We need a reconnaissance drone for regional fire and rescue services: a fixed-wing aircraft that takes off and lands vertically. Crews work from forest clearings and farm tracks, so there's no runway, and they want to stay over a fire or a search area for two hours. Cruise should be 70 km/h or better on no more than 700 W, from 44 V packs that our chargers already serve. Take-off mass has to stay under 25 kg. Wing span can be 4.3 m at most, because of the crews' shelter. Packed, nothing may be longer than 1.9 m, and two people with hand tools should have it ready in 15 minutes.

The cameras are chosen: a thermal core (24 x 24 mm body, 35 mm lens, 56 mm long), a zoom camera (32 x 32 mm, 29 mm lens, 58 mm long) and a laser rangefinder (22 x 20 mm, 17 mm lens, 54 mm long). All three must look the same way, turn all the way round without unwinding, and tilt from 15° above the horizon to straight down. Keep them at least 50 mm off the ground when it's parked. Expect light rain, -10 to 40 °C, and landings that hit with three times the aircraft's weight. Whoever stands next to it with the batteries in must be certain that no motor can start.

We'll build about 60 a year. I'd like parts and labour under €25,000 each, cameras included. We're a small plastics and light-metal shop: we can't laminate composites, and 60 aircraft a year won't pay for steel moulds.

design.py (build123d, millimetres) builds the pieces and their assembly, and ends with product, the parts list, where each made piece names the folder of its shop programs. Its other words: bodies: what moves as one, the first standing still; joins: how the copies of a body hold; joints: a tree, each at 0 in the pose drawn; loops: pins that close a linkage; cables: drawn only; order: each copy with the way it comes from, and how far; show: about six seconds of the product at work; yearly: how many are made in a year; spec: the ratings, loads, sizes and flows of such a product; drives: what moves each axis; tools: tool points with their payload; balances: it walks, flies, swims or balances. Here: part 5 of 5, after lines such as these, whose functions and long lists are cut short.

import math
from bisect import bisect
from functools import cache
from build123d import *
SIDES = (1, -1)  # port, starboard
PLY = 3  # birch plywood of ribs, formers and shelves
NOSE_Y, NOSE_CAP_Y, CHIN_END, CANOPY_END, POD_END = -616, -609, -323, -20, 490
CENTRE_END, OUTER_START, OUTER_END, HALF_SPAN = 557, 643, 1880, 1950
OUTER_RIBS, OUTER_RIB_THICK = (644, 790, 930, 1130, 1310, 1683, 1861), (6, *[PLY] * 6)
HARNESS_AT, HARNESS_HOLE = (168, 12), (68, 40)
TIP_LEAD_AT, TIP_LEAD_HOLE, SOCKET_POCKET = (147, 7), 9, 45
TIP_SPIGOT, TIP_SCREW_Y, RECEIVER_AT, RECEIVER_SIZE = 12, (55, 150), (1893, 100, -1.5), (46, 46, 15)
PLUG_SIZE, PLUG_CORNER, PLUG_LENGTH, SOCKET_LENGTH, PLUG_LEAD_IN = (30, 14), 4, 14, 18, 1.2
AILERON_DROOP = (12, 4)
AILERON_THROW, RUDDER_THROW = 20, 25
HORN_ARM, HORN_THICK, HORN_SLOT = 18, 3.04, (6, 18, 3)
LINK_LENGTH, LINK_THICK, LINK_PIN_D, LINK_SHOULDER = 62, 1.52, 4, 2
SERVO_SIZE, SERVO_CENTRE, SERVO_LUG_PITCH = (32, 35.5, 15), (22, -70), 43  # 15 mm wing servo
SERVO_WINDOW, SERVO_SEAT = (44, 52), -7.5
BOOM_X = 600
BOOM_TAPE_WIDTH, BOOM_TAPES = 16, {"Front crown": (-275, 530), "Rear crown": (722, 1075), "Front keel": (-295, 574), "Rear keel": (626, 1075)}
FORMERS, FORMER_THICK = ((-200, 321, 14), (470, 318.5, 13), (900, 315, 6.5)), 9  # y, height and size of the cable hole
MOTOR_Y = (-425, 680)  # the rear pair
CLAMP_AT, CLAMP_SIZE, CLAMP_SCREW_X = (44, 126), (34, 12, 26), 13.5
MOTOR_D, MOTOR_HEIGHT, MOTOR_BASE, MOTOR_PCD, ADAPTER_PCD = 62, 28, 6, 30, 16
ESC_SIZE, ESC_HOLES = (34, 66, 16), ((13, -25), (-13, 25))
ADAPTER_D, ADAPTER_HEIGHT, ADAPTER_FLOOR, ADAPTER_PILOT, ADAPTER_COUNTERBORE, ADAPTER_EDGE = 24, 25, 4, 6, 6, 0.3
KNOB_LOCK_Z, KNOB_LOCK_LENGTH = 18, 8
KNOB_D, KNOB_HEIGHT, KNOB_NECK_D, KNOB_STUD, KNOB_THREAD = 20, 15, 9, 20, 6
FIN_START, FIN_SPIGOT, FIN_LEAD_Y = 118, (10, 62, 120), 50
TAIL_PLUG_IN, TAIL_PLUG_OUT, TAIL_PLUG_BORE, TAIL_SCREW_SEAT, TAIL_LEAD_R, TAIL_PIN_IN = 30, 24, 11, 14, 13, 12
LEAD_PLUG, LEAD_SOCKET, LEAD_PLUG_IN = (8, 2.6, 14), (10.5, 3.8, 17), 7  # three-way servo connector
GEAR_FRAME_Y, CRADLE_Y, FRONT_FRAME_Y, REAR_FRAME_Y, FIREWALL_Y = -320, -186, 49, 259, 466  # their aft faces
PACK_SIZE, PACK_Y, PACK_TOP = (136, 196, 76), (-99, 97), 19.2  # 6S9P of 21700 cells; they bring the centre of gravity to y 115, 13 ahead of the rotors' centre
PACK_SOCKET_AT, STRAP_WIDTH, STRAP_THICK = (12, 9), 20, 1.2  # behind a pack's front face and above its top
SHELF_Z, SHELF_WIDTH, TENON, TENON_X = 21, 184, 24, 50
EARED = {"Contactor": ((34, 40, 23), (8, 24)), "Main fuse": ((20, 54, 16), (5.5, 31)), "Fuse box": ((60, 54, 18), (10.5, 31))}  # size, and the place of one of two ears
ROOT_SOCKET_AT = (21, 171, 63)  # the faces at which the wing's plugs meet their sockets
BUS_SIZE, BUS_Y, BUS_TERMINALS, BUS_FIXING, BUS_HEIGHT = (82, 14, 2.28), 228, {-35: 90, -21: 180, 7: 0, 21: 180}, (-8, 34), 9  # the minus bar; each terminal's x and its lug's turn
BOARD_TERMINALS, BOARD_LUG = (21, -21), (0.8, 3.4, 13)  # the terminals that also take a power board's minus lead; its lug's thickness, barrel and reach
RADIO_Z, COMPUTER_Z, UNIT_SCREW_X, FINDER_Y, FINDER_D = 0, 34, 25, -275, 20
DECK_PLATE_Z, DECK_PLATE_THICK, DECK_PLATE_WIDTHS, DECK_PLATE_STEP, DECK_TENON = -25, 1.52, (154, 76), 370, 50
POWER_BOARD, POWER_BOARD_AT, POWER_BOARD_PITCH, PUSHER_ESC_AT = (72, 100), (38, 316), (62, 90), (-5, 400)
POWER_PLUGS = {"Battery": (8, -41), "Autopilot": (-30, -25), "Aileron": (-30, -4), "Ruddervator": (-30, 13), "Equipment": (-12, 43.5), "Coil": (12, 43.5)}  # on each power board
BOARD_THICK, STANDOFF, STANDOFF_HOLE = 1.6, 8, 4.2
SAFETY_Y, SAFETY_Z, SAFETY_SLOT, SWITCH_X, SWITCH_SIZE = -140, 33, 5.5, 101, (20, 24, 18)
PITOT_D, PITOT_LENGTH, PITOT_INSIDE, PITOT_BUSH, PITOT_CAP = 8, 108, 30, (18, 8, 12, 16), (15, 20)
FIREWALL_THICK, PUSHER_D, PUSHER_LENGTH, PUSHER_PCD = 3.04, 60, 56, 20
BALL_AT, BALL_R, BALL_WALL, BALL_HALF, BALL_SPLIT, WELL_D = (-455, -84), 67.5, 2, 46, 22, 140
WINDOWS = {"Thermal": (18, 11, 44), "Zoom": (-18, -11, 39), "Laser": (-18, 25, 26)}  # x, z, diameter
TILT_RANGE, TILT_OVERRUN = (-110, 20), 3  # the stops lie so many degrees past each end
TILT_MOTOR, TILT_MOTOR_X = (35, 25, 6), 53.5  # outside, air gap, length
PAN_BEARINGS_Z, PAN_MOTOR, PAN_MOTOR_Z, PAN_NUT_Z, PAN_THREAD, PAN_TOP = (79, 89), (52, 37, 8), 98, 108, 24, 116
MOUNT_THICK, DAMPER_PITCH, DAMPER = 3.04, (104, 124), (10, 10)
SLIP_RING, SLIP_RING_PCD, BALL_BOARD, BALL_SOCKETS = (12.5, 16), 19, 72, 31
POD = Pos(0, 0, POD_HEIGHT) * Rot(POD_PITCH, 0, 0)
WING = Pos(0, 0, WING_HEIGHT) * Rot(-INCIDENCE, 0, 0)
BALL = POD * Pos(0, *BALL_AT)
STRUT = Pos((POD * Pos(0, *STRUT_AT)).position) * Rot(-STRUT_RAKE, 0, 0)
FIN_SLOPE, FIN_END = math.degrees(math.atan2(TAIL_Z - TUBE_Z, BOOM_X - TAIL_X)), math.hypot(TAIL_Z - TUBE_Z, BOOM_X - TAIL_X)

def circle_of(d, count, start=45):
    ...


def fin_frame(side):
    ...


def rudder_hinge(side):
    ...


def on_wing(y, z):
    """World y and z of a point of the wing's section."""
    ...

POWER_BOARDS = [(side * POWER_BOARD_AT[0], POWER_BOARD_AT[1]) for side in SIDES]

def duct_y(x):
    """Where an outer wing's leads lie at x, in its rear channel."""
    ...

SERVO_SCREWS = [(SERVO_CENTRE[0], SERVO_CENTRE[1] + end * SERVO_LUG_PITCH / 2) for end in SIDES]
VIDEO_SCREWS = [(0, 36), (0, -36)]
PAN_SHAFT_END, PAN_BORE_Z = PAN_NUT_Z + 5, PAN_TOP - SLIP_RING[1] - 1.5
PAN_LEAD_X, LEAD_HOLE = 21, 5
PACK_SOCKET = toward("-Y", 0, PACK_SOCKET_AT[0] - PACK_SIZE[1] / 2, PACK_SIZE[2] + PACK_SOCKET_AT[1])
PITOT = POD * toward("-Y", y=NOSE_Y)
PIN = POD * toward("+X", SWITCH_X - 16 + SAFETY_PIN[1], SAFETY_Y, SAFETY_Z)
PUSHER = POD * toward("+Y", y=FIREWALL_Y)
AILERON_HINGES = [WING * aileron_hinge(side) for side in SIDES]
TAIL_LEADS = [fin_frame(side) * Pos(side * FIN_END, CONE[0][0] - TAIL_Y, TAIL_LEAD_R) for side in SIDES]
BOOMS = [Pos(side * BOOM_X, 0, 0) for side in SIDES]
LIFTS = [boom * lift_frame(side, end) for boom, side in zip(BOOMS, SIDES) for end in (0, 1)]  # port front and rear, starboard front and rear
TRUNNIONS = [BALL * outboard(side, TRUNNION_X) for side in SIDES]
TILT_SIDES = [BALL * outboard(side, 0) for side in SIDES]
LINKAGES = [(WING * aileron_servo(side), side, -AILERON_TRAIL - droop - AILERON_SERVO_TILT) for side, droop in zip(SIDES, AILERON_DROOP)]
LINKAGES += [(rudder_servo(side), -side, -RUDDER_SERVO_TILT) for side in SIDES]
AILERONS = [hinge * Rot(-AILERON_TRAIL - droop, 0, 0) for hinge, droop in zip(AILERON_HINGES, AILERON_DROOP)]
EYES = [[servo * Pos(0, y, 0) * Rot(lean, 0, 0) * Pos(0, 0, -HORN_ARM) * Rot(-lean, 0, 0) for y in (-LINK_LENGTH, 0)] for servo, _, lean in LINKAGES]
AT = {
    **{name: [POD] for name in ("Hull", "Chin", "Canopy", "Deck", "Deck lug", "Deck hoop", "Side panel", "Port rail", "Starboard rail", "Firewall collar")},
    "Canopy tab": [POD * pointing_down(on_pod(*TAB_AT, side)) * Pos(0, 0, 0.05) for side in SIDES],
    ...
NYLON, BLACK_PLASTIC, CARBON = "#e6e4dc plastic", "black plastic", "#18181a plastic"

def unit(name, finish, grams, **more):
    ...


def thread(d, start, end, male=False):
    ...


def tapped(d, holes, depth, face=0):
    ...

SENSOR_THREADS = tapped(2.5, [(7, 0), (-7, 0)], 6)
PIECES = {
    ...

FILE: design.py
    "Lead socket": unit("three-way servo socket, 5 A", BLACK_PLASTIC, 0.8),
    "Knob lock": unit("set screw M3 x 8 with nylon tip", "blackened steel", 0.3, threads=[thread(3, (0, 0, 0), (0, 0, -KNOB_LOCK_LENGTH), True)]),
    "Strut foot": unit("push-on rubber end cap for flat bar 25 x 6", "black rubber", 6, material="rubber"),
    "Speed controller": unit("brushless speed controller 12S 44 V 80 A, with telemetry on its signal lead, electric brake, rotor parking and a light output", "black anodised aluminium", 70, threads=tapped(3, ESC_HOLES, 6)),
    "Lift stator": unit("brushless outrunner motor 62 x 28, 12S 44 V 2400 W, with parking angle sensor", "copper", 160, threads=tapped(4, circle_of(MOTOR_PCD, 4), 8)),
    "Lift bell": unit("brushless outrunner motor 62 x 28, 12S 44 V 2400 W, with parking angle sensor", "black anodised aluminium", 100, threads=tapped(3, circle_of(ADAPTER_PCD, 4), -4.9, MOTOR_HEIGHT)),
    "Pusher stator": unit("brushless outrunner motor 60 x 56, 12S 44 V 1800 W", "copper", 290, threads=tapped(4, circle_of(MOTOR_PCD, 4), 8)),
    "Pusher bell": unit("brushless outrunner motor 60 x 56, 12S 44 V 1800 W", "black anodised aluminium", 170, threads=tapped(3, circle_of(PUSHER_PCD, 4), -4.9, PUSHER_LENGTH)),
    "Anticlockwise rotor": unit("carbon propeller 24 x 8 inch, anticlockwise", CARBON, 68, material="carbon fibre"),
    "Clockwise rotor": unit("carbon propeller 24 x 8 inch, clockwise", CARBON, 68, material="carbon fibre"),
    "Pusher blade": unit("folding carbon propeller blade 16 x 16 inch", "#4a3828 plastic", 20, material="carbon fibre"),
    "Main spar": unit("carbon fibre tube 28 x 24, ground", CARBON, 320, material="carbon fibre"),
    "Torque tube": unit("carbon fibre tube 32 x 30, wound at 45 degrees", CARBON, 168, material="carbon fibre"),
    "Outer spar": unit("carbon fibre tube 24 x 20, ground", CARBON, 185, material="carbon fibre"),
    "Tip spar": unit("carbon fibre tube 14 x 12", CARBON, 48, material="carbon fibre"),
    "Boom tube": unit("carbon fibre tube 22 x 18, high modulus, cut and cross-drilled", CARBON, 295, material="carbon fibre"),
    "Top spar": unit("carbon fibre tube 10 x 8, short", CARBON, 14, material="carbon fibre"),
    "Fin spar": unit("carbon fibre tube 10 x 8, long", CARBON, 21, material="carbon fibre"),
    "Aileron shaft": unit("carbon fibre tube 6 x 4, long", CARBON, 23, material="carbon fibre"),
    "Ruddervator shaft": unit("carbon fibre tube 6 x 4, short", CARBON, 10, material="carbon fibre"),
    **{f"{hand} {bay} core": unit(f"two-part rigid polyurethane foam 32 kg/m3, {hand.lower()} {bay} shot", "#e8dca8 foam", grams, material="foam")
       for hand in ("Port", "Starboard") for bay, grams in (("centre", 77), ("wing", 148))},
    **{f"{name} tape": unit(f"glass tape 200 g/m2 in epoxy, {name.lower()} length", "#d8e0c8 fabric", grams, material="fabric")
       for name, grams in (("Centre nose", 11), ("Port nose", 12), ("Starboard nose", 12), ("Front crown", 5), ("Rear crown", 2), ("Front keel", 6), ("Rear keel", 3))},
    "Bolt bung": unit("rubber bung for a 12 mm hole, with pull tab", "#cfd1d2 rubber", 0.5, material="rubber"),
    "Trunnion bung": unit("slit silicone bung for an 8 mm hole and a flat lead", "#55585c rubber", 0.3, material="silicone"),
    "Shell screw": unit("sealing cap screw M3 x 16 with an O-ring under its head", "stainless steel", 1.2, threads=[thread(3, (0, 0, 0), (0, 0, -16), True)]),
    "Purge screw": unit("sealing button screw M3 x 4 with an O-ring under its head", "stainless steel", 0.4, threads=[thread(3, (0, 0, 0), (0, 0, -4), True)]),
    "Servo case": unit("digital wing servo 15 mm, 8 V 2 N m, metal gears 300:1, with arm", "aluminium", 39, threads=tapped(2.5, SERVO_SCREWS, SERVO_SIZE[2], SERVO_SEAT)),
    "Servo arm": unit("digital wing servo 15 mm, 8 V 2 N m, metal gears 300:1, with arm", "aluminium", 3, threads=[thread(3, (-HORN_THICK / 2, 0, -HORN_ARM), (HORN_THICK / 2, 0, -HORN_ARM))]),
    "Link pin": unit("hardened shoulder screw 4 x 2, M3", "blackened steel", 1, threads=[thread(3, (0, 0, -LINK_SHOULDER), (0, 0, -LINK_SHOULDER - 3), True)]),
    "Thermal window": unit("germanium window 44 x 2, coated", "#4a4030 plastic", 16, material="glass"),
    "Zoom window": unit("coated glass window 39 x 2, cut to size", "#3a1410 plastic", 7, material="glass"),
    "Laser window": unit("coated glass window 26 x 2", "#2a1c14 plastic", 3, material="glass"),
    "Thermal sensor": unit("thermal camera core 640 x 512 with 35 mm lens, 5 V 1.5 W", BLACK_PLASTIC, 120, threads=SENSOR_THREADS),
    "Zoom sensor": unit("zoom colour camera block, 12 V 3 W", BLACK_PLASTIC, 130, threads=SENSOR_THREADS),
    "Laser sensor": unit("laser rangefinder module, 5 V 1 W", BLACK_PLASTIC, 35, threads=SENSOR_THREADS),
    "Video module": unit("video encoder and gyro module, 12 V 3 W", "aluminium", 45, threads=tapped(2.5, VIDEO_SCREWS, 7)),
    "Tilt stator": unit("frameless torque motor 35 x 6, 12 V 0.08 N m", "copper", 20),
    "Tilt rotor": unit("frameless torque motor 35 x 6, 12 V 0.08 N m", "steel", 13),
    "Tilt encoder head": unit("hollow-shaft absolute magnetic encoder 35 x 15, 17 bit, 5 V", "green plastic", 5),
    "Tilt encoder ring": unit("hollow-shaft absolute magnetic encoder 35 x 15, 17 bit, 5 V", "steel", 9),
    "Pan stator": unit("frameless torque motor 52 x 8, 12 V 0.15 N m", "copper", 55),
    "Pan rotor": unit("frameless torque motor 52 x 8, 12 V 0.15 N m", "steel", 36),
    "Pan encoder ring": unit("absolute magnetic ring encoder 40 x 24, 18 bit, 5 V", "steel", 8),
    "Pan encoder head": unit("absolute magnetic ring encoder 40 x 24, 18 bit, 5 V", "green plastic", 3),
    "Pan nut": unit("slotted lock nut M24 x 1", "stainless steel", 9, threads=[thread(PAN_THREAD, (0, 0, 0), (0, 0, 4))]),
    "Slip ring stator": unit("capsule slip ring 12.5 mm, 18 ways, 2 A", BLACK_PLASTIC, 9),
    "Slip ring rotor": unit("capsule slip ring 12.5 mm, 18 ways, 2 A", BLACK_PLASTIC, 2),
    "Cable bush": unit("snap-in cable bush 5 x 3", BLACK_PLASTIC, 0.1),
    "Firewall bush": unit("snap-in cable bush 22 x 19", BLACK_PLASTIC, 0.6),
    "Hex standoff": unit("hexagon standoff M3 x 8, male and female", "stainless steel", 2, threads=[thread(3, (0, 0, 0), (0, 0, -8), True), thread(3, (0, 0, STANDOFF), (0, 0, 1.5))]),
    "Damper": unit("silicone vibration mount 10 x 10, M3 male and female", "blue rubber", 3, threads=[thread(3, (0, 0, 0), (0, 0, -6), True), thread(3, (0, 0, DAMPER[1]), (0, 0, DAMPER[1] - 6))]),
    "Canopy insert": {"bought": "INSERT M3x4"},
    "Deck insert": {"bought": "INSERT M3x4"},
    "Ball insert": {"bought": "INSERT M3x4"},
    "Bus insert": {"bought": "INSERT M3x4"},
    "Collar insert": {"bought": "INSERT M3x6"},
    "Post insert": {"bought": "INSERT M3x6"},
    "Canopy screw": {"bought": "ISO7380 M3x6"},
    "Deck screw": {"bought": "ISO7380 M3x6"},
    "Hatch screw": {"bought": "ISO4762 M3x8"},
    "Bearer screw": {"bought": "ISO7380 M4x12"},
    "Shelf screw": {"bought": "ISO7380 M3x6"},
    "Bus screw": {"bought": "TAPPING 2.9x9.5"},
    "Terminal screw": {"bought": "ISO7380 M4x10"},
    "Terminal nut": {"bought": "ISO10511 M4"},
    "Tray nut": {"bought": "CLINCH M4"},
    "Retainer screw": {"bought": "ISO4762 M4x6"},
    "Board standoff": {"bought": "STANDOFF M3x8"},
    "Board screw": {"bought": "ISO7380 M3x6"},
    "Unit screw": {"bought": "ISO7380 M3x8"},
    "Strut screw": {"bought": "ISO4762 M5x16"},
    "Bow screw": {"bought": "ISO7380 M4x35"},
    "Bow nut": {"bought": "ISO10511 M4"},
    "Bow foot": {"bought": "FOOT 20x3"},
    "Ring screw": {"bought": "ISO4762 M3x10"},
    "Firewall screw": {"bought": "ISO7380 M3x8"},
    "Stay screw": {"bought": "ISO4762 M3x25"},
    "Yoke screw": {"bought": "ISO4762 M3x22"},
    "Blade bolt": {"bought": "ISO4762 M5x40"},
    "Blade nut": {"bought": "ISO7040 M5"},
    "Wing bolt": {"bought": "ISO4762 M5x30"},
    "Lock screw": {"bought": "ISO4762 M4x16"},
    "Servo screw": {"bought": "ISO7380 M2.5x6"},
    "Cover screw": {"bought": "TAPPING 2.2x6.5"},
    "Tip screw": {"bought": "TAPPING 2.2x6.5"},
    "Shaft stop": {"bought": "TAPPING 2.2x13"},
    "Rim screw": {"bought": "TAPPING 2.2x4.5"},
    "Clamp screw": {"bought": "ISO7380 M3x10"},
    "Motor screw": {"bought": "ISO7380 M4x10"},
    "Controller screw": {"bought": "ISO7380 M3x10"},
    "Plate screw": {"bought": "ISO7380 M3x6"},
    "Adapter screw": {"bought": "ISO4762 M3x8"},
    "Drive pin": {"bought": "ISO2338 3x12"},
    "Tail dowel": {"bought": "ISO2338 5x24"},
    "Aileron dowel": {"bought": "ISO2338 5x24"},
    "Tube pin": {"bought": "ISO2338 3x32"},
    "Plug pin": {"bought": "ISO2338 3x20"},
    "Tail screw": {"bought": "ISO7380 M4x20"},
    "Sensor screw": {"bought": "ISO4762 M2.5x6"},
    "Trunnion screw": {"bought": "ISO10642 M3x8"},
    "Trunnion ring": {"bought": "ORING 14x1.5"},
    "Cheek screw": {"bought": "ISO7380 M2.5x6"},
    "Disc screw": {"bought": "ISO7380 M3x8"},
    "Slip ring screw": {"bought": "ISO7380 M2.5x5"},
    "Damper screw": {"bought": "ISO7380 M3x8"},
    "Tilt inner ring": {"bought": "BEARING 6802"},
    "Tilt outer ring": {"bought": "BEARING 6802"},
    "Pan inner ring": {"bought": "BEARING 6805"},
    "Pan outer ring": {"bought": "BEARING 6805"},
}
PIECES["Rotor knob"]["threads"] = [thread(KNOB_THREAD, (0, 0, -3), (0, 0, -KNOB_STUD), True)]
PIECES["Pan shaft"]["threads"] = [thread(PAN_THREAD, (0, 0, PAN_NUT_Z - 0.9), (0, 0, PAN_SHAFT_END), True)]
PIECES["Rotor adapter"]["threads"] = tapped(KNOB_THREAD, [(0, 0)], -15, ADAPTER_HEIGHT)


def every(*names):
    return [f"{name}-{k + 1}" for name in names for k in range(len(AT[name]))]


def share(k, of, *names):
    """The k-th of so many equal shares of the copies of these pieces."""
    return [copy for name in names for size in [len(AT[name]) // of] for copy in every(name)[k * size:(k + 1) * size]]


def place_of(copy):
    name, _, number = copy.rpartition("-")
    return AT[name][int(number) - 1]


def point(place, x=0, y=0, z=0):
    return [round(v, 4) for v in (place * Pos(x, y, z)).position]


def way(place, x=0, y=0, z=1):
    return [round(v, 6) for v in (place * Pos(x, y, z)).position - place.position]


# ---------------------------------------------------------------- motion
HANDS = ("Port", "Starboard")
ROTOR_NAMES = [f"{hand.lower()} {end} rotor" for hand in HANDS for end in ("front", "rear")]
ROTOR_COPIES = ("Anticlockwise rotor-1", "Clockwise rotor-1", "Clockwise rotor-2", "Anticlockwise rotor-2")
SURFACES = [f"{hand.lower()} {surface}" for surface in ("aileron", "ruddervator") for hand in HANDS]
FLAPS = [share(k, 2, "Outer aileron", "Inner aileron", "Aileron dowel") for k in (0, 1)] + [share(k, 2, "Ruddervator") for k in (0, 1)]
THROWS = [[droop - AILERON_THROW, droop + AILERON_THROW] for droop in AILERON_DROOP] + [[-RUDDER_THROW, RUDDER_THROW]] * 2
SENSORS = [f"{name} sensor" for name in WINDOWS]
PANES = [f"{name} window" for name in WINDOWS]
TAPES = [f"{name} tape" for name in BOOM_TAPES]

BODIES = {
    "airframe": ["Hull-1"],
    **{name: [ROTOR_COPIES[k], *share(k, 4, "Lift bell", "Rotor adapter", "Adapter screw", "Drive pin", "Rotor knob", "Knob lock")] for k, name in enumerate(ROTOR_NAMES)},
    "pusher": every("Pusher bell", "Pusher yoke", "Yoke screw", "Pusher blade", "Blade bolt", "Blade nut"),  # the blades fold for transport against their bolts' friction
    "safety pin": every("Safety pin", "Split ring", "Streamer"),
    "pitot cap": every("Pitot cap"),
    **{name: [*FLAPS[k], f"Control horn-{k + 1}", f"Link pin-{2 * k + 2}"] for k, name in enumerate(SURFACES)},
    **{f"{name} arm": [f"Servo arm-{k + 1}", f"Link pin-{2 * k + 1}"] for k, name in enumerate(SURFACES)},
    **{f"{name} link": [f"Push link-{k + 1}"] for k, name in enumerate(SURFACES)},
    "yoke": every("Pan shaft", "Pan spacer", "Pan inner ring", "Pan rotor", "Pan encoder ring", "Pan nut", "Slip ring rotor", "Yoke disc", "Disc screw", "Yoke arm", "Yoke cheek", "Cheek screw",
                  "Tilt outer ring", "Tilt stator", "Tilt encoder head"),
    "ball": every("Ball front shell", "Ball rear shell", *PANES, *SENSORS, "Optical bench", "Video module", "Sensor screw", "Ball insert", "Shell screw", "Purge screw", "Trunnion",
                  "Trunnion screw", "Trunnion ring", "Trunnion bung", "Ball gasket", "Rim screw", "Tilt inner ring", "Tilt rotor", "Tilt encoder ring") + every("Post insert")[:4],
}


def hinge(name, on, moves, place, axis=(0, 0, 1), **more):
    return {"name": name, "type": "hinge", "on": on, "moves": moves, "at": point(place), "axis": way(place, *axis), **more}


PULLED_OFF = 40  # the safety pin and the pitot cap, before flight

JOINTS = [
    *(hinge(name, "airframe", name, lift) for name, lift in zip(ROTOR_NAMES, LIFTS)),
    hinge("pusher", "airframe", "pusher", PUSHER),
    *(joint for name, (servo, _, _), eyes, throw in zip(SURFACES, LINKAGES, EYES, THROWS) for joint in (
        hinge(f"{name} servo", "airframe", f"{name} arm", servo * Pos(0, -LINK_LENGTH, 0), (1, 0, 0), range=throw),
        hinge(f"{name} link", f"{name} arm", f"{name} link", eyes[0], (1, 0, 0)),
        hinge(name, "airframe", name, servo, (1, 0, 0)))),
    hinge("pan", "airframe", "yoke", BALL * Pos(0, 0, PAN_BEARINGS_Z[1])),
    hinge("tilt", "yoke", "ball", BALL, (-1, 0, 0), range=list(TILT_RANGE)),
    *({"name": name, "type": "slide", "on": "airframe", "moves": name, "at": point(place), "axis": way(place), "range": [0, PULLED_OFF], "loose": True, "holds_by": every(*pair)}
      for name, place, pair in (("safety pin", PIN, ("Safety pin", "Safety switch")), ("pitot cap", PITOT, ("Pitot cap", "Pitot tube")))),
]
LOOPS = [{"between": [f"{name} link", name], "at": point(eyes[1]), "axis": way(eyes[1], 1, 0, 0)} for name, eyes in zip(SURFACES, EYES)]
DRIVES = [
    *({"joint": name, "by": share(k, 4, "Lift stator", "Lift bell"), "rated": 2.4, "peak": 4, "speed": 5400 * 6} for k, name in enumerate(ROTOR_NAMES)),
    {"joint": "pusher", "by": every("Pusher stator", "Pusher bell"), "rated": 1.6, "peak": 2.6, "speed": 7500 * 6},
    *({"joint": f"{name} servo", "by": share(k, 4, "Servo case", "Servo arm"), "rated": 1, "peak": 2, "speed": 400} for k, name in enumerate(SURFACES)),
    {"joint": "pan", "by": every("Pan stator", "Pan rotor"), "rated": 0.15, "peak": 0.3, "speed": 120},
    {"joint": "tilt", "by": every("Tilt stator", "Tilt rotor"), "rated": 0.08, "peak": 0.2, "speed": 120},
]


# ---------------------------------------------------------------- joins
def joined(how, firsts, seconds):
    return [[a, b, how] for a in firsts for b in seconds]


def paired(how, firsts, seconds):
    return [[a, b, how] for a, b in zip(firsts, seconds)]


def ribs(k, letters):
    return share(k, 2, *(f"Outer rib {letter}" for letter in letters))


# Screws into metal go in with medium threadlocker, and those undone in the field have a nylon patch.
JOINS = [
    *joined("glue", ["Hull-1"], every("Gear frame", "Cradle", "Front frame", "Rear frame", "Firewall collar", "Port rail", "Starboard rail", "Bow block", "Rangefinder")),
    *joined("glue", ["Canopy-1"], every("Canopy tab")), ["Deck-1", "Deck hoop-1", "glue"],
    *joined("press", ["Firewall collar-1"], every("Collar insert")),
    *paired("glue", every("Deck lug", "Bow block", "Wing bearer"), every("Firewall", "Rear frame", "Front frame", "Rear frame")),
    *joined("glue", ["Chin-1"], every("Gear frame", "Hull", "Gear beam", "Pitot bush", "Airspeed sensor", "Antenna base", "Well apron")),
    *joined("glue", ["Avionics shelf-1"], every("Front frame", "Rear frame", "Autopilot pad", "Pack liner", "Avionics fuse", "Bus base")),
    *joined("glue", ["Bus base-1"], every("Harness socket")[:2]),
    *joined("glue", ["Battery tray-1"], every("Cradle", "Front frame")),
    *joined("glue", ["Power plate-1"], ["Rear frame-1", "Firewall-1"]),
    *paired("glue", every("Satellite receiver"), every("Port wing tip", "Starboard wing tip")),
    *paired("glue", every("Autopilot", "Pitot tube", "Safety switch"), every("Autopilot pad", "Pitot bush", "Port rail")),
    ["Split ring-1", "Safety pin-1", "linked"],  # the streamer is threaded on the same ring
    *joined("glue", ["Rear bow-1"], every("Bow foot")),
    *paired("press", every("Strut foot", "Pack plug", "Firewall bush"), every("Front strut", "Battery pack", "Firewall")),
    *paired("glue", every("Lead plug", "Lead socket"), every("Tail cone", "Socket former")),
    ["Pack strap-1", "Battery tray-1", "tie"],  # drawn tight on its hook-and-loop face
    *paired("press", every("Deck insert"), every("Port rail", "Starboard rail", "Deck lug")),
    *joined("glue", ["Plug bridge-1"], every("Root rib") + every("Harness plug")[:2]),
    *paired("press", every("Canopy insert"), ["Chin-1", "Chin-1", *every("Port rail", "Starboard rail") * 2, "Side panel-1"]),
    *joined("press", ["Bus base-1"], every("Bus insert")),
    *joined("press", ["Battery tray-1"], every("Tray nut")),
    *joined("press", ["Power plate-1"], every("Board standoff")),
    *joined("press", ["Chin-1"], every("Post insert")[4:]),
    *joined("glue", every("Main spar", "Rear spar", "Torque tube", "Centre upper skin", "Centre lower skin"), every("Root rib", "Centre rib", "End rib", "Port centre core", "Starboard centre core")),
    *joined("glue", every("Centre upper skin", "Centre lower skin"), every("Centre nose tape", "Centre edge strip")),
    *(join for k in (0, 1) for how, name in (("glue", "Bolt sleeve"), ("press", "Bolt bung")) for join in joined(how, share(k, 2, "Root rib"), share(k, 2, name))),
    ["Centre upper skin-1", "Centre lower skin-1", "glue"],
    *paired("glue", every("Harness socket")[2:], ["End rib-1", "Outer rib A-1", "End rib-2", "Outer rib A-2"]),
    *paired("glue", every("Position light", "Light blank"), ["Boom shell right-1", "Boom shell left-2", "Boom shell left-1", "Boom shell right-2"]),
    *paired("glue", every("Control horn"), [flap[0] for flap in FLAPS]),
    *(join for flap in FLAPS[:2] for join in joined("glue", flap[:-1], flap[-1:])),
    *(join for k in range(4) for join in joined("press", share(k, 4, "Rotor adapter"), share(k, 4, "Drive pin"))),
    *joined("glue", every("Port tail top", "Starboard tail top"), ["Top spar-1", "Tail dowel-1"]),
    *joined("glue", ["Ball front shell-1"], every(*PANES)),
    *paired("press", every("Trunnion bung", "Well apron"), every("Trunnion", "Pan housing")),
    *joined("press", ["Ball front shell-1"], every("Ball insert") + every("Post insert")[:4]),
    *paired("press", every("Tilt inner ring"), every("Trunnion")),
    *paired("glue", every("Tilt outer ring"), every("Yoke arm")),
    *paired("glue", every("Tilt rotor", "Tilt encoder ring", "Tilt stator", "Tilt encoder head"), every("Trunnion", "Yoke arm")),
    *joined("press", ["Ball mount-1"], every("Cable bush")),
    *joined("glue", ["Pan housing-1"], every("Pan outer ring")),
    *joined("press", ["Pan shaft-1"], every("Pan inner ring")),  # each is pressed on by its inner ring; the outer rings slip into the housing
    *paired("glue", every("Pan stator", "Pan rotor", "Pan encoder head", "Slip ring rotor"), every("Pan housing", "Pan shaft", "Ball mount", "Pan shaft")),
]
for k, hand in enumerate(HANDS):
    skins, shells = every(f"{hand} upper skin", f"{hand} lower skin"), share(k, 2, "Boom shell right", "Boom shell left")
    formers = share(k, 2, "Front former", "Middle former", "Rear former", "Socket former")
    JOINS += [
        [*skins, "glue"], [*shells, "glue"], [skins[1], f"Servo frame-{k + 1}", "glue"],
        *joined("glue", skins, [*ribs(k, "ABCDEFG"), *share(k, 2, "Aileron web", "Inner edge strip", "Outer edge strip"), *every(f"{hand} nose tape", f"{hand} wing core")]),
        *paired("glue", share(k, 2, "Outer spar", "Tip spar"), ribs(k, "AD")),  # the other ribs slide on them
        *joined("glue", share(k, 2, "Wing joiner"), ribs(k, "AB")),
        *joined("glue", share(k, 2, "Aileron web"), share(k, 2, "Aileron hinge")),
        *joined("glue", share(k, 2, "Boom tube"), share(k, 2, "Front saddle", "Rear saddle", "Tube clamp", "Tail plug", "Plug carrier") + formers),
        *paired("press", share(k, 2, "Tube pin")[:6] + share(k, 2, "Plug pin"), share(k, 2, "Tube clamp", "Front saddle", "Rear saddle", "Tail plug")),
        *paired("glue", share(k, 2, "Tube pin")[6:], share(k, 2, "Plug carrier", "Socket former")),
        *joined("glue", share(k, 2, "Plug carrier"), every("Harness plug")[2 * k + 2:2 * k + 4]),
        *joined("glue", shells, formers + share(k, 2, *TAPES)),
        *joined("glue", every(f"{hand} fin", f"{hand} tail top"), [f"Fin spar-{k + 1}", f"Tail dowel-{k + 2}"]),
        *joined("glue", share(k, 2, "Tail cone"), [f"Fin spar-{k + 1}", f"{hand} fin-1"]),
    ]


# ---------------------------------------------------------------- order of assembly
def put(copies, frame=None, x=0, y=0, z=1, travel=60):
    """One step; the way it comes from is given in that frame, or else in the first copy's own."""
    return [{"put": copies, "from": way(frame or place_of(copies[0]), x, y, z), "travel": travel}]


def each(copies, frame=None, x=0, y=0, z=1, travel=60):
    return [step for copy in copies for step in put([copy], frame, x, y, z, travel)]


def led(copies, frame, *moves):
    return [{"put": copies, "path": [way(frame, *move) for move in moves]}]


def group(name, first, *steps):
    return [{"group": name, "steps": [{"put": first}, *(step for some in steps for step in some)]}]


def poured(*names):
    return [{"put": [copy], "in_place": "poured"} for copy in every(*names)]


def servo_steps(k):
    """The group of a servo on its cover, and the steps that fit it and its linkage."""
    servo, hand, _ = LINKAGES[k]
    built = group(f"{SURFACES[k]} servo", share(k, 4, "Servo case", "Servo arm"), put(share(k, 4, "Servo cover"), servo, z=-1), put(share(k, 4, "Servo screw")))
    return built, [*put(share(k, 4, "Control horn"), None, 0, -1, 0), *put([f"@{SURFACES[k]} servo"], servo, z=-1), *put(share(k, 4, "Cover screw")),
                   *put(share(k, 4, "Push link"), travel=20), *put(share(k, 4, "Link pin"), travel=20)]


def outer_wing_steps(k):
    side, hand, axis = SIDES[k], HANDS[k], AILERON_HINGES[k]
    servo, linkage = servo_steps(k)
    return [
        *servo,
        *group(f"{hand} aileron", FLAPS[k][:1], put(FLAPS[k][2:], z=-1), put(FLAPS[k][1:2], axis, -side, 0, 0)),
        *group(f"{hand} hinges", share(k, 2, "Aileron web"), put(share(k, 2, "Aileron hinge"), axis, 0, 1, 0)),
        *group(f"{hand} wing underside", every(f"{hand} lower skin"), put(share(k, 2, "Servo frame", "Inner edge strip", "Outer edge strip"), WING), put(every(f"{hand} nose tape"), WING, 0, 1, 1)),
        *group(f"{hand} tip", every(f"{hand} wing tip"), put(share(k, 2, "Satellite receiver"), WING, -side, 0, 0)),
        *group(f"{hand} wing", share(k, 2, "Outer spar"), each(ribs(k, "BCDE"), WING, side, 0, 0, 720), put(share(k, 2, "Tip spar"), travel=220), each(ribs(k, "FG"), WING, side, 0, 0, 420),
               put([f"@{hand} hinges"], WING, 0, 1, 0, 120), put([f"@{hand} wing underside"], WING, z=-1), poured(f"{hand} wing core"), put(ribs(k, "A"), WING, -side, 0, 0, 230),
               put(share(k, 2, "Wing joiner"), z=-1, travel=400), put([f"Harness socket-{2 * k + 4}"], travel=230), put(every(f"{hand} upper skin"), WING),
               put([f"@{hand} aileron"], AILERONS[k], 0, 1, 0, 90), put(share(k, 2, "Aileron shaft"), travel=970), put([f"@{hand} tip"], WING, side, 0, 0), each(share(k, 2, "Tip screw")), linkage)]


def boom_steps(k):
    hand, world, drives = HANDS[k], Pos(), (2 * k, 2 * k + 1)
    clamps = share(k, 2, "Tube clamp")
    return [
        *(step for n in drives for step in group(
            f"{ROTOR_NAMES[n]} drive", share(n, 4, "Motor plate"), put(share(n, 4, "Lift stator", "Lift bell")), put(share(n, 5, "Motor screw")), put(share(n, 5, "Speed controller")),
            put(share(n, 4, "Controller screw")), put(share(n, 4, "Rotor adapter")), put(share(n, 4, "Drive pin")), put(share(n, 4, "Adapter screw")))),
        *group(f"{hand} boom's right half", share(k, 2, "Boom shell right"), put(share(k, 2, *TAPES), world, -1, 0, 0)),
        *group(f"{hand} boom", share(k, 2, "Boom tube"), each([*share(k, 2, "Front saddle", "Front former"), clamps[1], clamps[0]], world, 0, -1, 0, 540),
               each([*share(k, 2, "Plug carrier", "Rear saddle", "Middle former"), clamps[3], clamps[2], *share(k, 2, "Rear former", "Socket former", "Tail plug")], world, 0, 1, 0, 1010),
               put(share(k, 2, "Tube pin", "Plug pin")), each(every("Harness plug")[2 * k + 2:2 * k + 4], z=-1), put(share(k, 2, "Lead socket"), z=-1),
               put([f"@{hand} boom's right half"], world, 1, 0, 0, 110), put(share(k, 2, "Boom shell left"), world, -1, 0, 0, 110), each(share(k, 2, "Position light", "Light blank")),
               each([f"@{ROTOR_NAMES[n]} drive" for n in drives], world), put(share(k, 2, "Clamp screw")),
               put(every(f"{hand} front hatch", f"{hand} rear hatch")), put(share(k, 2, "Hatch screw")))]


def fin_steps(k):
    servo, linkage = servo_steps(k + 2)
    return [*servo, *group(f"{HANDS[k]} fin", every(f"{HANDS[k]} fin"), put(FLAPS[k + 2], rudder_hinge(SIDES[k]), 0, 1, 0, 90),
                           put(share(k, 2, "Fin spar"), z=-1, travel=450), put(share(k, 2, "Tail cone"), None, 1, 0, 0), put([f"Tail dowel-{k + 2}"], z=-1),
                           put(share(k, 2, "Ruddervator shaft"), travel=440), put(share(k, 2, "Shaft stop")), put(share(k, 2, "Lead plug"), z=-1), linkage)]


ORDER = [
    # the camera ball, from the inside out
    *group("optics", ["Optical bench-1"], each(every(*SENSORS)), put(every("Sensor screw")[:6]), put(["Video module-1"]), put(every("Sensor screw")[6:], travel=80)),
    *(step for k, hand in enumerate(HANDS) for step in group(f"{hand} trunnion", share(k, 2, "Trunnion"), put(share(k, 2, "Trunnion bung"), z=-1))),
    *group("ball", ["Ball front shell-1"], each(every("Ball insert", "Rim screw", *PANES)), put(every("Post insert")[:4]), put(["@optics"], BALL, 0, 1, 0, 100),
           each(["Ball gasket-1", "Ball rear shell-1"], BALL, 0, 1, 0), put(every("Shell screw")), each(every("Purge screw", "Trunnion ring")),
           *(put([f"@{hand} trunnion"], place) for hand, place in zip(HANDS, TRUNNIONS)), each(every("Trunnion screw"))),
    *(step for k, hand in enumerate(HANDS) for step in group(f"{hand} arm", share(k, 2, "Yoke arm"), put(share(k, 2, "Tilt outer ring", "Tilt inner ring"), z=-1),
                                                               put([("Tilt stator-1", "Tilt encoder head-1")[k]]))),
    *group("pan housing", ["Pan housing-1"], put(["Well apron-1"], z=-1)),
    *group("yoke top", ["Pan shaft-1"], put(share(0, 2, "Pan outer ring", "Pan inner ring")), put(["Pan spacer-1"]), put(["@pan housing"], BALL), put(share(1, 2, "Pan outer ring", "Pan inner ring")),
           each(every("Pan stator", "Pan rotor", "Pan encoder ring", "Pan nut")), put(["Yoke disc-1"], z=-1), put(every("Disc screw")[:4])),
    *group("ball mount", ["Ball mount-1"], put(["Pan encoder head-1"], z=-1), put(every("Slip ring stator", "Slip ring rotor")), put(every("Slip ring screw", "Cable bush"))),
    *group("turret", ["@ball"], put(["@Port arm"], TILT_SIDES[0]), put(["@Starboard arm"], TILT_SIDES[1]), each(every("Tilt rotor", "Tilt encoder ring")),
           put(["@yoke top"], BALL), put(every("Disc screw")[4:]), each(every("Yoke cheek"), None, 1, 0, 0), each(every("Cheek screw")),
           put(["@ball mount"], BALL), put(every("Hex standoff")), put(["Ball board-1"]), put(every("Board screw")[8:])),
    # the pod's frames with their equipment
    *group("bus", ["Bus base-1"], put(every("Bus insert")), put(every("Terminal nut"), POD), put(every("Bus bar")), put(every("Bus screw")), put(every("Cable lug")), put(every("Board lug")),
           put(every("Terminal screw")), put(every("Harness socket")[:2])),
    *group("shelf", ["Avionics shelf-1"], put(["@bus"], POD), put(every(*EARED, "Avionics fuse")), put(every("Shelf screw")), put(["Pack liner-1"], z=-1), each(every("Autopilot pad", "Autopilot"))),
    *group("rear frame", ["Rear frame-1"], put(["Wing bearer-2"], POD, 0, -1, 0), put(every("Bearer screw")[3:]), put(every("Firewall stay")), put(every("Stay screw"))),
    *group("tray", ["Battery tray-1"], put(every("Tray nut"))),
    *group("power plate", ["Power plate-1"], put(every("Board standoff")), put([*every("Power board"), "Speed controller-5"]), put(every("Board screw")[:8]), put(every("Plate screw"))),
    *group("collar", ["Firewall collar-1"], put(every("Collar insert"))),
    *group("firewall", ["Firewall-1"], put(every("Pusher stator", "Pusher bell"), travel=80), put(share(4, 5, "Motor screw")), put(["Firewall bush-1"]), put(["@collar"], POD, 0, -1, 0),
           put(every("Firewall screw")[:4])),
    *group("deck lug", ["Deck lug-1"], put(["Deck insert-3"])),
    *group("frames", ["Front frame-1"], put(["Wing bearer-1"], POD, 0, 1, 0), put(every("Bearer screw")[:3]), each(["@shelf", "@rear frame", "@power plate", "@firewall"], POD, 0, 1, 0),
           put(every("Firewall screw")[4:]), put(["@tray"], POD, 0, -1, 0, 240), put(["Cradle-1"], POD, z=-1), put(["@deck lug"], POD)),
    *group("nose frame", ["Gear frame-1"], put(["Mission computer-1"]), put(every("Unit screw")[:2]), put(["Radio-1"]), put(every("Unit screw")[2:]), put(["Antenna-1"])),
    *group("chin", ["Chin-1"], each(every("Canopy insert")[:2]), put(every("Post insert")[4:]), put(every("Damper")), put(["Airspeed sensor-1"]), put(["Gear beam-1"], STRUT, 1, 0, 0, 260),
           each(["Antenna base-1", "Antenna-2", "Pitot bush-1", "Pitot tube-1", "Pitot cap-1"])),
    *group("port rail", ["Port rail-1"], each([*every("Canopy insert")[2:6:2], "Deck insert-1"]), put(["Safety switch-1"], POD)),
    *group("starboard rail", ["Starboard rail-1"], each([*every("Canopy insert")[3:6:2], "Deck insert-2"])),
    *group("side panel", ["Side panel-1"], put(["Canopy insert-7"])),
    *group("canopy", ["Canopy-1"], led(["@side panel"], POD, (-25, 0, 0), (0, 0, -60)), put(["Canopy screw-7"]), each(every("Canopy tab"))),
    *group("deck", ["Deck-1"], put(["Deck hoop-1"], z=-1, travel=110)),
    *group("pusher propeller", ["Pusher yoke-1"], each(every("Pusher blade"), None, 1, 0, 0), each(every("Blade bolt", "Blade nut"))),
    # wings, booms and tail
    *group("root plugs", ["Plug bridge-1"], put(every("Harness plug")[:2], z=-1)),
    *group("centre underside", ["Centre lower skin-1"], put(["Centre edge strip-1"]), put(["Centre nose tape-1"], WING, 0, 1, 1)),
    *group("centre wing", ["Main spar-1"], *(each(share(k, 2, "Root rib", "Centre rib"), WING, side, 0, 0, 620) for k, side in enumerate(SIDES)),
           each(["Torque tube-1", "Rear spar-1"], WING, 1, 0, 0, 1300), put(every("Bolt sleeve"), travel=80), put(["@root plugs"], POD, z=-1),
           put(["@centre underside"], WING, z=-1, travel=80), poured("Port centre core", "Starboard centre core"),
           *(put(share(k, 2, "End rib"), WING, side, 0, 0, 120) for k, side in enumerate(SIDES)), each(["Harness socket-3", "Harness socket-5"], travel=120), put(["Centre upper skin-1"])),
    *(step for k in (0, 1) for step in outer_wing_steps(k) + boom_steps(k) + fin_steps(k)),
    *group("tail", ["Top spar-1"], put(["Port tail top-1"], None, 1, 0, 0, 180), put(["Tail dowel-1"], z=-1, travel=180), put(["Starboard tail top-1"], None, -1, 0, 0, 180),
           *(put([f"@{hand} fin"], fin_frame(side), side, 0, 0, 120) for hand, side in zip(HANDS, SIDES))),
    # the aircraft
    {"put": ["Hull-1"]},
    *put(every("Bow block", "Rangefinder"), POD, travel=110), *each(every("Bow pad", "Rear bow"), z=-1), *put(every("Bow screw")), *put(every("Bow nut"), travel=90), *put(every("Bow foot"), z=-1),
    *each(["@frames", "@nose frame"], POD, travel=190), *put(["@chin"], POD, 0, -1, 0),
    *led(["@port rail"], POD, (-8, 0, 0), (0, 0, 120)), *led(["@starboard rail"], POD, (8, 0, 0), (0, 0, 120)),
    *each(every("Front strut", "Strut screw")), *each(every("Strut foot"), None, 0, -1, 0),
    *put(["@turret"], POD, travel=270), *put(every("Damper screw"), travel=90),
    *put(["@deck"], POD, travel=130), *each(every("Deck screw")), *put(["Tail ring-1"], travel=70), *put(every("Ring screw")), *put(["@pusher propeller"], PUSHER), *put(every("Yoke screw")),
    *put(["@centre wing"], POD, travel=90), *put(every("Wing bolt")), *put(every("Bolt bung")),
    *(step for hand, side in zip(HANDS, SIDES) for step in put([f"@{hand} boom"], Pos(), side, 0, 0, 160) + put([f"@{hand} wing"], Pos(), side, 0, 0, 240)),
    *put(every("Lock screw")), *put(["@tail"], Pos(), 0, 1, 0, 90), *each(every("Tail screw")),
    # the safety pin is in before the packs are plugged, and stays in while canopy and rotors go on
    *put(["Safety pin-1"]), {"put": ["Split ring-1"], "in_place": "opened"}, {"put": ["Streamer-1"], "in_place": "threaded"},
    *led(["Battery pack-2"], POD, (0, -224, 0), (0, 0, 200)), *led(["Battery pack-1"], POD, (0, -28, 0), (0, 0, 200)),
    *put(["Pack retainer-1"], travel=200), *put(every("Retainer screw"), travel=200), {"put": ["Pack strap-1"], "in_place": "tied"},
    *led(every("Pack plug"), POD, (0, -45, 0), (0, 0, 120)),
    *put(["@canopy"], POD, travel=130), *each(every("Canopy screw")[:6]),
    *each(ROTOR_COPIES), *each(every("Rotor knob")), *each(every("Knob lock")),
]


# ---------------------------------------------------------------- cables
# 44 V, 85 A in hover and 260 A for seconds with all five motors at full power: two 6S packs in series, each on its plug under the canopy,
#   the 150 A fuse, the two contactors, the fuse box and the minus bar, on 13 mm2 silicone wire (165 A). Pulling a pack plug switches the aircraft off.
#   The fuse box feeds each wing root socket (80 A) and the pusher's controller (60 A), and each boom plug feeds its two lift controllers, all on 6 mm2 (95 A).
#   Each of the five 80 A controllers drives its motor by three 4 mm2 phase leads; the lift controllers read a parking sensor, and the front ones feed a position light.
# 44 V, 3 A to each of two like power boards: from ahead of the contactors through a 7.5 A fuse of its own, so that the avionics stay on when the motors are cut.
#   Either board alone keeps the motors, the autopilot and its own side's servos running.
# 12 V, 0.5 A from both boards: the two contactors' coils, in series with the safety switch. The pin cuts all five motors.
#   Each board feeds each coil through a diode and a switch of its own, which the autopilot commands.
# 12 V, through a 3 A fuse on each board: the radio from the starboard one; the mission computer and the ball board (2 A fuse) from the port one.
# 8 V, 4 A from a converter of its own for each servo (3.5 A at stall), through the root socket and the boom plug of that side.
# 5 V, 2 A from each board to one of the autopilot's two inputs. It supplies and reads the altimeter, the airspeed sensor and, through the root sockets and boom plugs,
#   the satellite receiver in each wing tip; it commands the controllers and servos, and talks to the mission computer.
# The ball board drives the pan motor and reads its encoder, and gives 5 V, 2 A; the tilt motor, the tilt encoder and the video module with the three sensors hang on the slip ring.
# No fixed lead crosses the packs' way out: the looms keep to the pod's sides, and the packs' leads swing aside with their plugs.
RED, DARK, LOOM, FLAT, HOSE = "#b02018 rubber", "black rubber", "#55585c rubber", "#c88a2a plastic", "clear"


def within(frame, *points, body="airframe"):
    return [(body, (frame * Pos(*p)).position) for p in points]


def cable(d, finish, *route):
    """A cable along straight runs between corners, which it takes at a little over three diameters."""
    points = [p for part in route for p in part]
    runs = [b - a for (_, a), (_, b) in zip(points, points[1:])]
    through = [(*points[0], runs[0])]
    for (body, corner), before, after in zip(points[1:], runs, runs[1:]):
        reach = max(3.1 * d * math.tan(math.radians(before.get_angle(after) / 2)), d)
        through += [(body, corner - before.normalized() * reach, before), (body, corner + after.normalized() * reach, after)]
    through.append((*points[-1], runs[-1]))
    return {"d": d, "finish": finish, "through": [[body, [round(v, 2) for v in at], [round(v, 4) for v in heading.normalized()]] for body, at, heading in through]}


def in_pod(d, finish, *points):
    return cable(d, finish, within(POD, *points))


def from_board(k, plug, d, finish, rise, *points):
    """From a plug of the port (0) or starboard (1) power board up to that height, and on."""
    x, y = (a + b for a, b in zip(POWER_BOARDS[k], POWER_PLUGS[plug]))
    x += 5 * (finish == RED)
    return in_pod(d, finish, (x, y, BOARD_Z), (x, y, rise), *points)


def half_harness(k):
    """From the fuse box and the minus bar through one wing to its boom, aileron, tip and fin."""
    s, boom, (servo, hand, _), (rudder, rudder_hand, _) = SIDES[k], BOOMS[k], LINKAGES[k], LINKAGES[k + 2]
    pod = lambda *points: within(POD, *((s * x, y, z) for x, y, z in points))
    wing = lambda *points: within(WING, *((s * x, y, z) for x, y, z in points))
    along = lambda *points: within(boom, *((s * x, y, z) for x, y, z in points))
    (y, z), (plug_y, plug_z), plug_x = HARNESS_AT, on_wing(*HARNESS_AT), CENTRE_END + PLUG_LENGTH + 0.2 - BOOM_X
    (root_x, root_y, root_z), outer_x = ROOT_SOCKET_AT, OUTER_START + SOCKET_LENGTH - 0.2
    front, rear = (motor + end * (sum(CLAMP_AT) + ESC_SIZE[1]) / 2 for motor, end in zip(MOTOR_Y, SIDES))
    cables = [
        cable(4.5, RED, pod((root_x, 130, 40), (root_x, 135, 40), (root_x, 150, SOCKET_Z), (root_x, root_y - PLUG_SIZE[0] / 2, SOCKET_Z))),
        cable(4.5, DARK, pod((root_x, BUS_Y - 15, LUG_Z), (root_x, 207, LUG_Z), (root_x, 192, SOCKET_Z), (root_x, root_y + PLUG_SIZE[0] / 2, SOCKET_Z)))]
    for d, finish, step in ((4.5, RED, -1), (4.5, DARK, 1), (4.5, LOOM, 0)):
        cables.append(cable(d, finish, pod((root_x, root_y + 8 * step, root_z + PLUG_LENGTH), (root_x, root_y + 8 * step, 92 - 0.8 * step)),
                            wing((CENTRE_END - SOCKET_LENGTH + 0.2, y + 8 * step, z))))
    for d, finish, aside, high, turn, x, lift in ((4.5, RED, 10, 3, -14.5, -2.5, -2), (4.5, DARK, 10, -3, -9.5, 2.5, -2), (2, LOOM, 5.5, 3, -4, 0, 3)):
        cables += [
            cable(d, finish, along((plug_x, plug_y - aside, plug_z + high), (turn, plug_y - aside, plug_z + high), (turn, 112, 348), (turn, 75, 348), (x, -100, 321 + lift), (x, front, 321 + lift))),
            cable(d, finish, along((plug_x, plug_y + aside, plug_z + high), (turn, plug_y + aside, plug_z + high), (turn, 200, 340), (turn, 240, 336), (x, 350, 318.5 + lift), (x, 490, 318.5 + lift),
                                   (x, rear, 321 + lift)))]
    return cables + [
        *(cable(d, finish, within(lift, (x, sum(CLAMP_AT) / 2 - ESC_SIZE[1] / 2, 3.5), (x, MOTOR_D / 2 - 5, 3.5)))
          for lift in LIFTS[2 * k:2 * k + 2] for d, finish, x in ((4, DARK, -4.1), (4, DARK, 0), (4, DARK, 4.1), (1.6, LOOM, 7.1))),
        cable(1.5, LOOM, along((40.5, MOTOR_Y[0], 317.5), (35, MOTOR_Y[0], 313), (28, -360, 322), (15.5, -350, 324))),
        cable(3.5, LOOM, along((plug_x, plug_y, plug_z - 2), (-plug_x, plug_y, plug_z - 2))),
        cable(3, LOOM, wing((outer_x, duct_y(outer_x) + 1.6, z), (1390, duct_y(1390) + 1.6, z)), within(servo, (hand * 6, -72, 6.5))),
        cable(3, LOOM, wing((outer_x, duct_y(outer_x) - 1.6, z), (1460, duct_y(1460) - 1.6, z), (OUTER_RIBS[-1] + 6, *TIP_LEAD_AT), (RECEIVER_AT[0] - 17, RECEIVER_AT[1] + 22, 9))),
        cable(3, LOOM, along((plug_x, plug_y + 2, plug_z + 3), (8, plug_y + 2, plug_z + 3), (8, 200, 340), (8, 240, 336), (3, 350, 322), (3, 482, 322), (19.5, 533, 304),
                             (19.5, 720, 300), (14, 800, 312), (0, 860, FORMERS[2][1]), (0, 930, FORMERS[2][1])),
              within(TAIL_LEADS[k], (0, -56, 0), (0, -LEAD_SOCKET[2], 0))),
        cable(3, LOOM, within(TAIL_LEADS[k], (0, LEAD_PLUG[2], 0)), within(fin_frame(s), *((s * x, y, z) for x, y, z in ((FIN_END, 35, TAIL_LEAD_R), (FIN_END - 2, FIN_LEAD_Y, 3), (490, FIN_LEAD_Y, 3)))),
              within(rudder, (rudder_hand * -12, -80, 3), (rudder_hand * 6, -80, 3)))]


def round_the_board(x, y, *start):
    """A flat lead from under the ball board, round its edge in the direction x, y, and down into its socket."""
    under, over, edge = BALL_BOARD_Z - 1.8, BALL_BOARD_Z + 11, BALL_BOARD / 2 + 4
    return cable(1.2, FLAT, within(BALL, start, (*start[:2], under), (x * edge, y * edge, under), (x * edge, y * edge, over), (x * BALL_SOCKETS, y * BALL_SOCKETS, over),
                                   (x * BALL_SOCKETS, y * BALL_SOCKETS, BALL_BOARD_Z + BOARD_THICK)))


def through_yoke(side, y):
    """From the slip ring's rotor down the pan shaft, over the ball and into a cheek."""
    return within(BALL, (side * 2, y / 8, PAN_TOP + MOUNT_THICK - 26), (side * 2, y / 8, 68.8), (side * 20, y / 4, 68.5), (side * 40, y, 63), (side * 57, y, 52), (side * 63.6, y / 4, 26), body="yoke")


LUG_Z, SOCKET_Z, BOARD_Z = SHELF_Z + PLY + BUS_HEIGHT + BUS_SIZE[2] + 3.5, ROOT_SOCKET_AT[2] - 14, DECK_PLATE_Z + STANDOFF + BOARD_THICK
BOARD_LUG_Y, BOARD_LUG_Z = BUS_Y + BOARD_LUG[2], SHELF_Z + PLY + BUS_HEIGHT + BUS_SIZE[2] + 1 + sum(BOARD_LUG[:2]) / 2
PACK_PLUG_Z = PACK_TOP + PACK_SOCKET_AT[1]
FRONT_PLUG_Y, REAR_PLUG_Y = (y + PACK_SOCKET.position.Y - PLUG_LENGTH for y in PACK_Y)
BALL_BOARD_Z = PAN_TOP + MOUNT_THICK + STANDOFF
BALL_PLUG_Z = BALL_AT[1] + BALL_BOARD_Z + BOARD_THICK
CABLES = [
    # main circuit
    in_pod(7, RED, (6, FRONT_PLUG_Y, PACK_PLUG_Z), (6, FRONT_PLUG_Y - 23, PACK_PLUG_Z), (75, FRONT_PLUG_Y - 23, 36), (75, -100, 36), (84, 20, 35), (84, 72, 35)),
    in_pod(7, RED, (-6, FRONT_PLUG_Y, PACK_PLUG_Z), (-6, FRONT_PLUG_Y - 32, PACK_PLUG_Z), (75, FRONT_PLUG_Y - 32, 27), (75, REAR_PLUG_Y - 23, 27), (6, REAR_PLUG_Y - 23, PACK_PLUG_Z), (6, REAR_PLUG_Y, PACK_PLUG_Z)),
    in_pod(7, DARK, (-6, REAR_PLUG_Y, PACK_PLUG_Z), (-6, REAR_PLUG_Y - 23, PACK_PLUG_Z), (-88, REAR_PLUG_Y - 23, 25), (-86, 30, -5), (-84, 150, -5), (-83, BUS_Y, LUG_Z), (-50, BUS_Y, LUG_Z)),
    in_pod(7, RED, (72, 119, 36), (69, 119, 36)),
    in_pod(7, RED, (52, 113, 36), (52, 104, 36)),  # from contactor to contactor
    in_pod(2, LOOM, (60, 113, 42), (60, 104, 42)),  # and between their coils
    in_pod(7, RED, (35, 88, 36), (30, 88, 36)),
    in_pod(4.5, RED, (0, 130, 40), (0, 300, 39), (-30, 394, 20), (-30, 394, -7.5)),
    in_pod(4.5, DARK, (7, BUS_Y + 15, LUG_Z), (7, 300, LUG_Z), (-24, 406, 20), (-24, 406, -7.5)),
    *(in_pod(4, DARK, (28, PUSHER_ESC_AT[1] - 4.5 * step, -15), (45.5 + 4.5 * step, PUSHER_ESC_AT[1] - 4.5 * step, -15), (41, 440, 4.2 * step), (41, FIREWALL_Y + 3.5, 4.2 * step),
             (PUSHER_D / 2 - 3, FIREWALL_Y + 3.5, 4.2 * step)) for step in (-1, 0, 1)),
    *half_harness(0), *half_harness(1),
    # power boards
    in_pod(3, RED, (80, 126, 33), (80, 139, 33)),
    from_board(0, "Battery", 2.5, RED, 32, (54, 245, 32), (85, 186, 33), (85, 173, 33)),
    from_board(1, "Battery", 2.5, RED, 28, (47, 268, 31), (47, 243, 31), (79, 183, 33), (79, 173, 33)),
    from_board(0, "Battery", 2.5, DARK, 16, (BOARD_TERMINALS[0], 256, BOARD_LUG_Z), (BOARD_TERMINALS[0], BOARD_LUG_Y, BOARD_LUG_Z)),
    from_board(1, "Battery", 2.5, DARK, 22, (BOARD_TERMINALS[1], 250, BOARD_LUG_Z), (BOARD_TERMINALS[1], BOARD_LUG_Y, BOARD_LUG_Z)),
    from_board(0, "Autopilot", 3, LOOM, 22, (-20, 282, 33), (-27, 250, 40), (-29, 226, 46), (-46, 195, 44), (-46, 157, 42)),
    from_board(1, "Autopilot", 3, LOOM, 36, (-54, 264, 40), (-54, 246, 40), (-55, 228, 47), (-62, 180, 42), (-62, 157, 42)),
    from_board(0, "Aileron", 2.5, LOOM, 24, (36, 280, 41), (36, 244, 41), (38, 215, SOCKET_Z), (38, 175, SOCKET_Z), (28, 175, SOCKET_Z)),
    from_board(0, "Ruddervator", 2.5, LOOM, 24, (40, 284, 41), (40, 244, 41), (42, 215, SOCKET_Z), (42, 167, SOCKET_Z), (28, 167, SOCKET_Z)),
    from_board(1, "Aileron", 2.5, LOOM, 30, (-42, 268, 41), (-42, 244, 41), (-42, 226, SOCKET_Z), (-42, 167, SOCKET_Z), (-28, 167, SOCKET_Z)),
    from_board(1, "Ruddervator", 2.5, LOOM, 30, (-38, 272, 41), (-38, 244, 41), (-38, 226, SOCKET_Z), (-38, 175, SOCKET_Z), (-28, 175, SOCKET_Z)),
    from_board(0, "Coil", 2, LOOM, 28, (50, 270, 41), (50, 240, 41), (62, 170, 40), (62, 153, 40)),
    from_board(1, "Coil", 2, LOOM, 10, (44, 290, 27), (45, 240, 39), (58, 170, 40), (58, 153, 40)),
    in_pod(2.5, LOOM, (40, 64, 36), (40, 36, 36), (72, 5, 45), (86, -30, 43), (86, -105, 32), (86, SAFETY_Y + SWITCH_SIZE[1] / 2, 32)),
    from_board(0, "Equipment", 3, LOOM, 24, (57, 285, 37), (57, 240, 37), (96, 185, 43), (97, 72, 32), (91, 48, 30), (93, -60, 32), (91, -115, 47), (90, -165, 47), (86, -240, 28), (74, -300, 17),
               (72, -334, 17), (35, -334, 17)),
    from_board(1, "Equipment", 3, LOOM, 12, (-60, 275, 33), (-59, 246, 37), (-63, 228, 48), (-93, 170, 42), (-92, 60, 32), (-93, -20, 35), (-93, -200, 24), (-72, -262, 0), (-24, -280, -14), (-24, -300, -14)),
    # autopilot
    in_pod(3, LOOM, (-34, 143, 32), (4, 143, 32), (4, 171, SOCKET_Z), (14, 171, SOCKET_Z)),
    in_pod(3, LOOM, (-52, 157, 32), (-52, 171, 32), (-21, 171, 32), (-21, 171, 45)),
    in_pod(2, LOOM, (-36, 157, 44), (-34, 200, 52), (-33, 228, 52), (-32, 246, 40), (-32, 266, 39), (-14, 390, 14), (-14, 390, -7.5)),
    in_pod(2, LOOM, (-78, 96, 32), (-88, 96, 30), (-88, -150, 30), (-82, -232, 0), (-40, FINDER_Y, -64), (-14, FINDER_Y, -64)),
    in_pod(2, LOOM, (-78, 88, 30), (-85, 88, 28), (-85, -200, 32), (-78, -300, 22), (-76, -380, 22), (-70, -480, 16), (-54, -530, 12), (-28, -552, -8), (-11, -552, -10)),
    in_pod(3, LOOM, (-74, 67, 36), (-83, 50, 35), (-81, -200, 34), (-72, -300, 27), (-72, -336, 27), (-35, -336, 30)),
    *(in_pod(3, HOSE, (x, NOSE_Y + PITOT_INSIDE, 0), (x, -576, 0), (x, -562, 10), (x, -546, 10), (x, -546, -6)) for x in (2, -2)),  # total and static pressure
    # radio, computer and ball
    in_pod(3, DARK, (35, -308, 8), (82, -308, 10), (81, -328, 20), (80, -400, 18), (72, -480, 14), (56, -532, 10), (47, -545, -11), (34, -545, -11)),  # to the nose antenna
    in_pod(3, LOOM, (20, -300, 20), (20, -285, 20), (72, -285, 24), (72, -336, 24), (35, -336, 30)),
    in_pod(4, LOOM, (0, -344, 40), (0, -365, 40), (0, -392, 72), (0, BALL_AT[0] + BALL_SOCKETS, 72), (0, BALL_AT[0] + BALL_SOCKETS, BALL_PLUG_Z)),
    round_the_board(0, -1, 0, 0, PAN_TOP + MOUNT_THICK + 2),
    round_the_board(-1, 0, -PAN_LEAD_X, 0, PAN_MOTOR_Z + PAN_MOTOR[2]),
    round_the_board(1, 0, PAN_LEAD_X, 0, PAN_TOP),
    *(cable(1.2, FLAT, through_yoke(side, -18), within(BALL, (side * 63.6, -4, 15), (side * (TILT_MOTOR_X + TILT_MOTOR[2]), -4, 15), body="yoke")) for side in SIDES),
    cable(1.2, FLAT, through_yoke(1, 18), within(BALL, (63.6, 0, 0), body="yoke"), within(BALL, (34, 0, 0), (34, 0, -16), (24, 4, -26), (24, 25, -26), (18, 25, -26), body="ball")),
    *(cable(1.2, FLAT, within(BALL, *points, body="ball")) for points in (
        ((18, 4, -1), (18, 4, -21), (22, 18, -21), (23, 25, -21), (18, 25, -21)),
        ((-2, 4, -23), (15, 4, -24), (15, 20.3, -24)),
        ((-7, 4, 25), (2, 4, 25), (2, 4, -12), (14, 4, -21), (15, 20.3, -21)))),
]

SPIN = dict(zip(ROTOR_NAMES, (1, -1, -1, 1)))
SERVOS = [f"{name} servo" for name in SURFACES]

product = {
    "name": "Fixed-wing VTOL reconnaissance drone",
    "yearly": 60,
    "pieces": PIECES,
    "bodies": BODIES,
    "joins": JOINS,
    "joints": JOINTS,
    "loops": LOOPS,
    "drives": DRIVES,
    "tools": [{"on": "Ball front shell-1", "at": point(BALL, y=-BALL_R), "payload_kg": 0}],
    "balances": True,
    "cables": CABLES,
    "order": ORDER,
    "show": [
        {"move": dict.fromkeys(("safety pin", "pitot cap"), PULLED_OFF), "seconds": 0.4},
        {"move": dict(zip(SERVOS, (30, -14, 22, 22))), "seconds": 0.7},
        {"move": {**dict(zip(SERVOS, (-6, 22, -22, -22))), **{name: 180 * sense for name, sense in SPIN.items()}}, "seconds": 0.8},
        {"move": {**dict(zip(SERVOS, (*AILERON_DROOP, 0, 0))), **{name: 1440 * sense for name, sense in SPIN.items()}, "tilt": -90}, "seconds": 1.4, "steady": True},
        {"move": {**{name: 2160 * sense for name, sense in SPIN.items()}, "pusher": -1080, "tilt": -30, "pan": 70}, "seconds": 1.2, "steady": True},
        {"move": {**dict(zip(SERVOS, (22, -6, 12, -12))), "pusher": -2520, "tilt": -55, "pan": -110}, "seconds": 1.4, "steady": True},
        {"move": {**dict.fromkeys(SERVOS, 0), "pusher": -3240, "tilt": 0, "pan": 0}, "seconds": 1},
    ],
    "spec": {
        "size": [2 * HALF_SPAN, None, None], "grams": 21000,  # the take-off mass is an estimate
        "volts": 44, "watts": 700, "run_hours": 2,  # in cruise
        # full thrust: on both drives of the port boom, and on the front one alone of the starboard boom, which twists the wing
        "loads": [{"on": plate, "newtons": 115, "way": way(lift), "at": point(lift)} for plate, lift in zip(every("Motor plate"), LIFTS[:3])],
    },
}
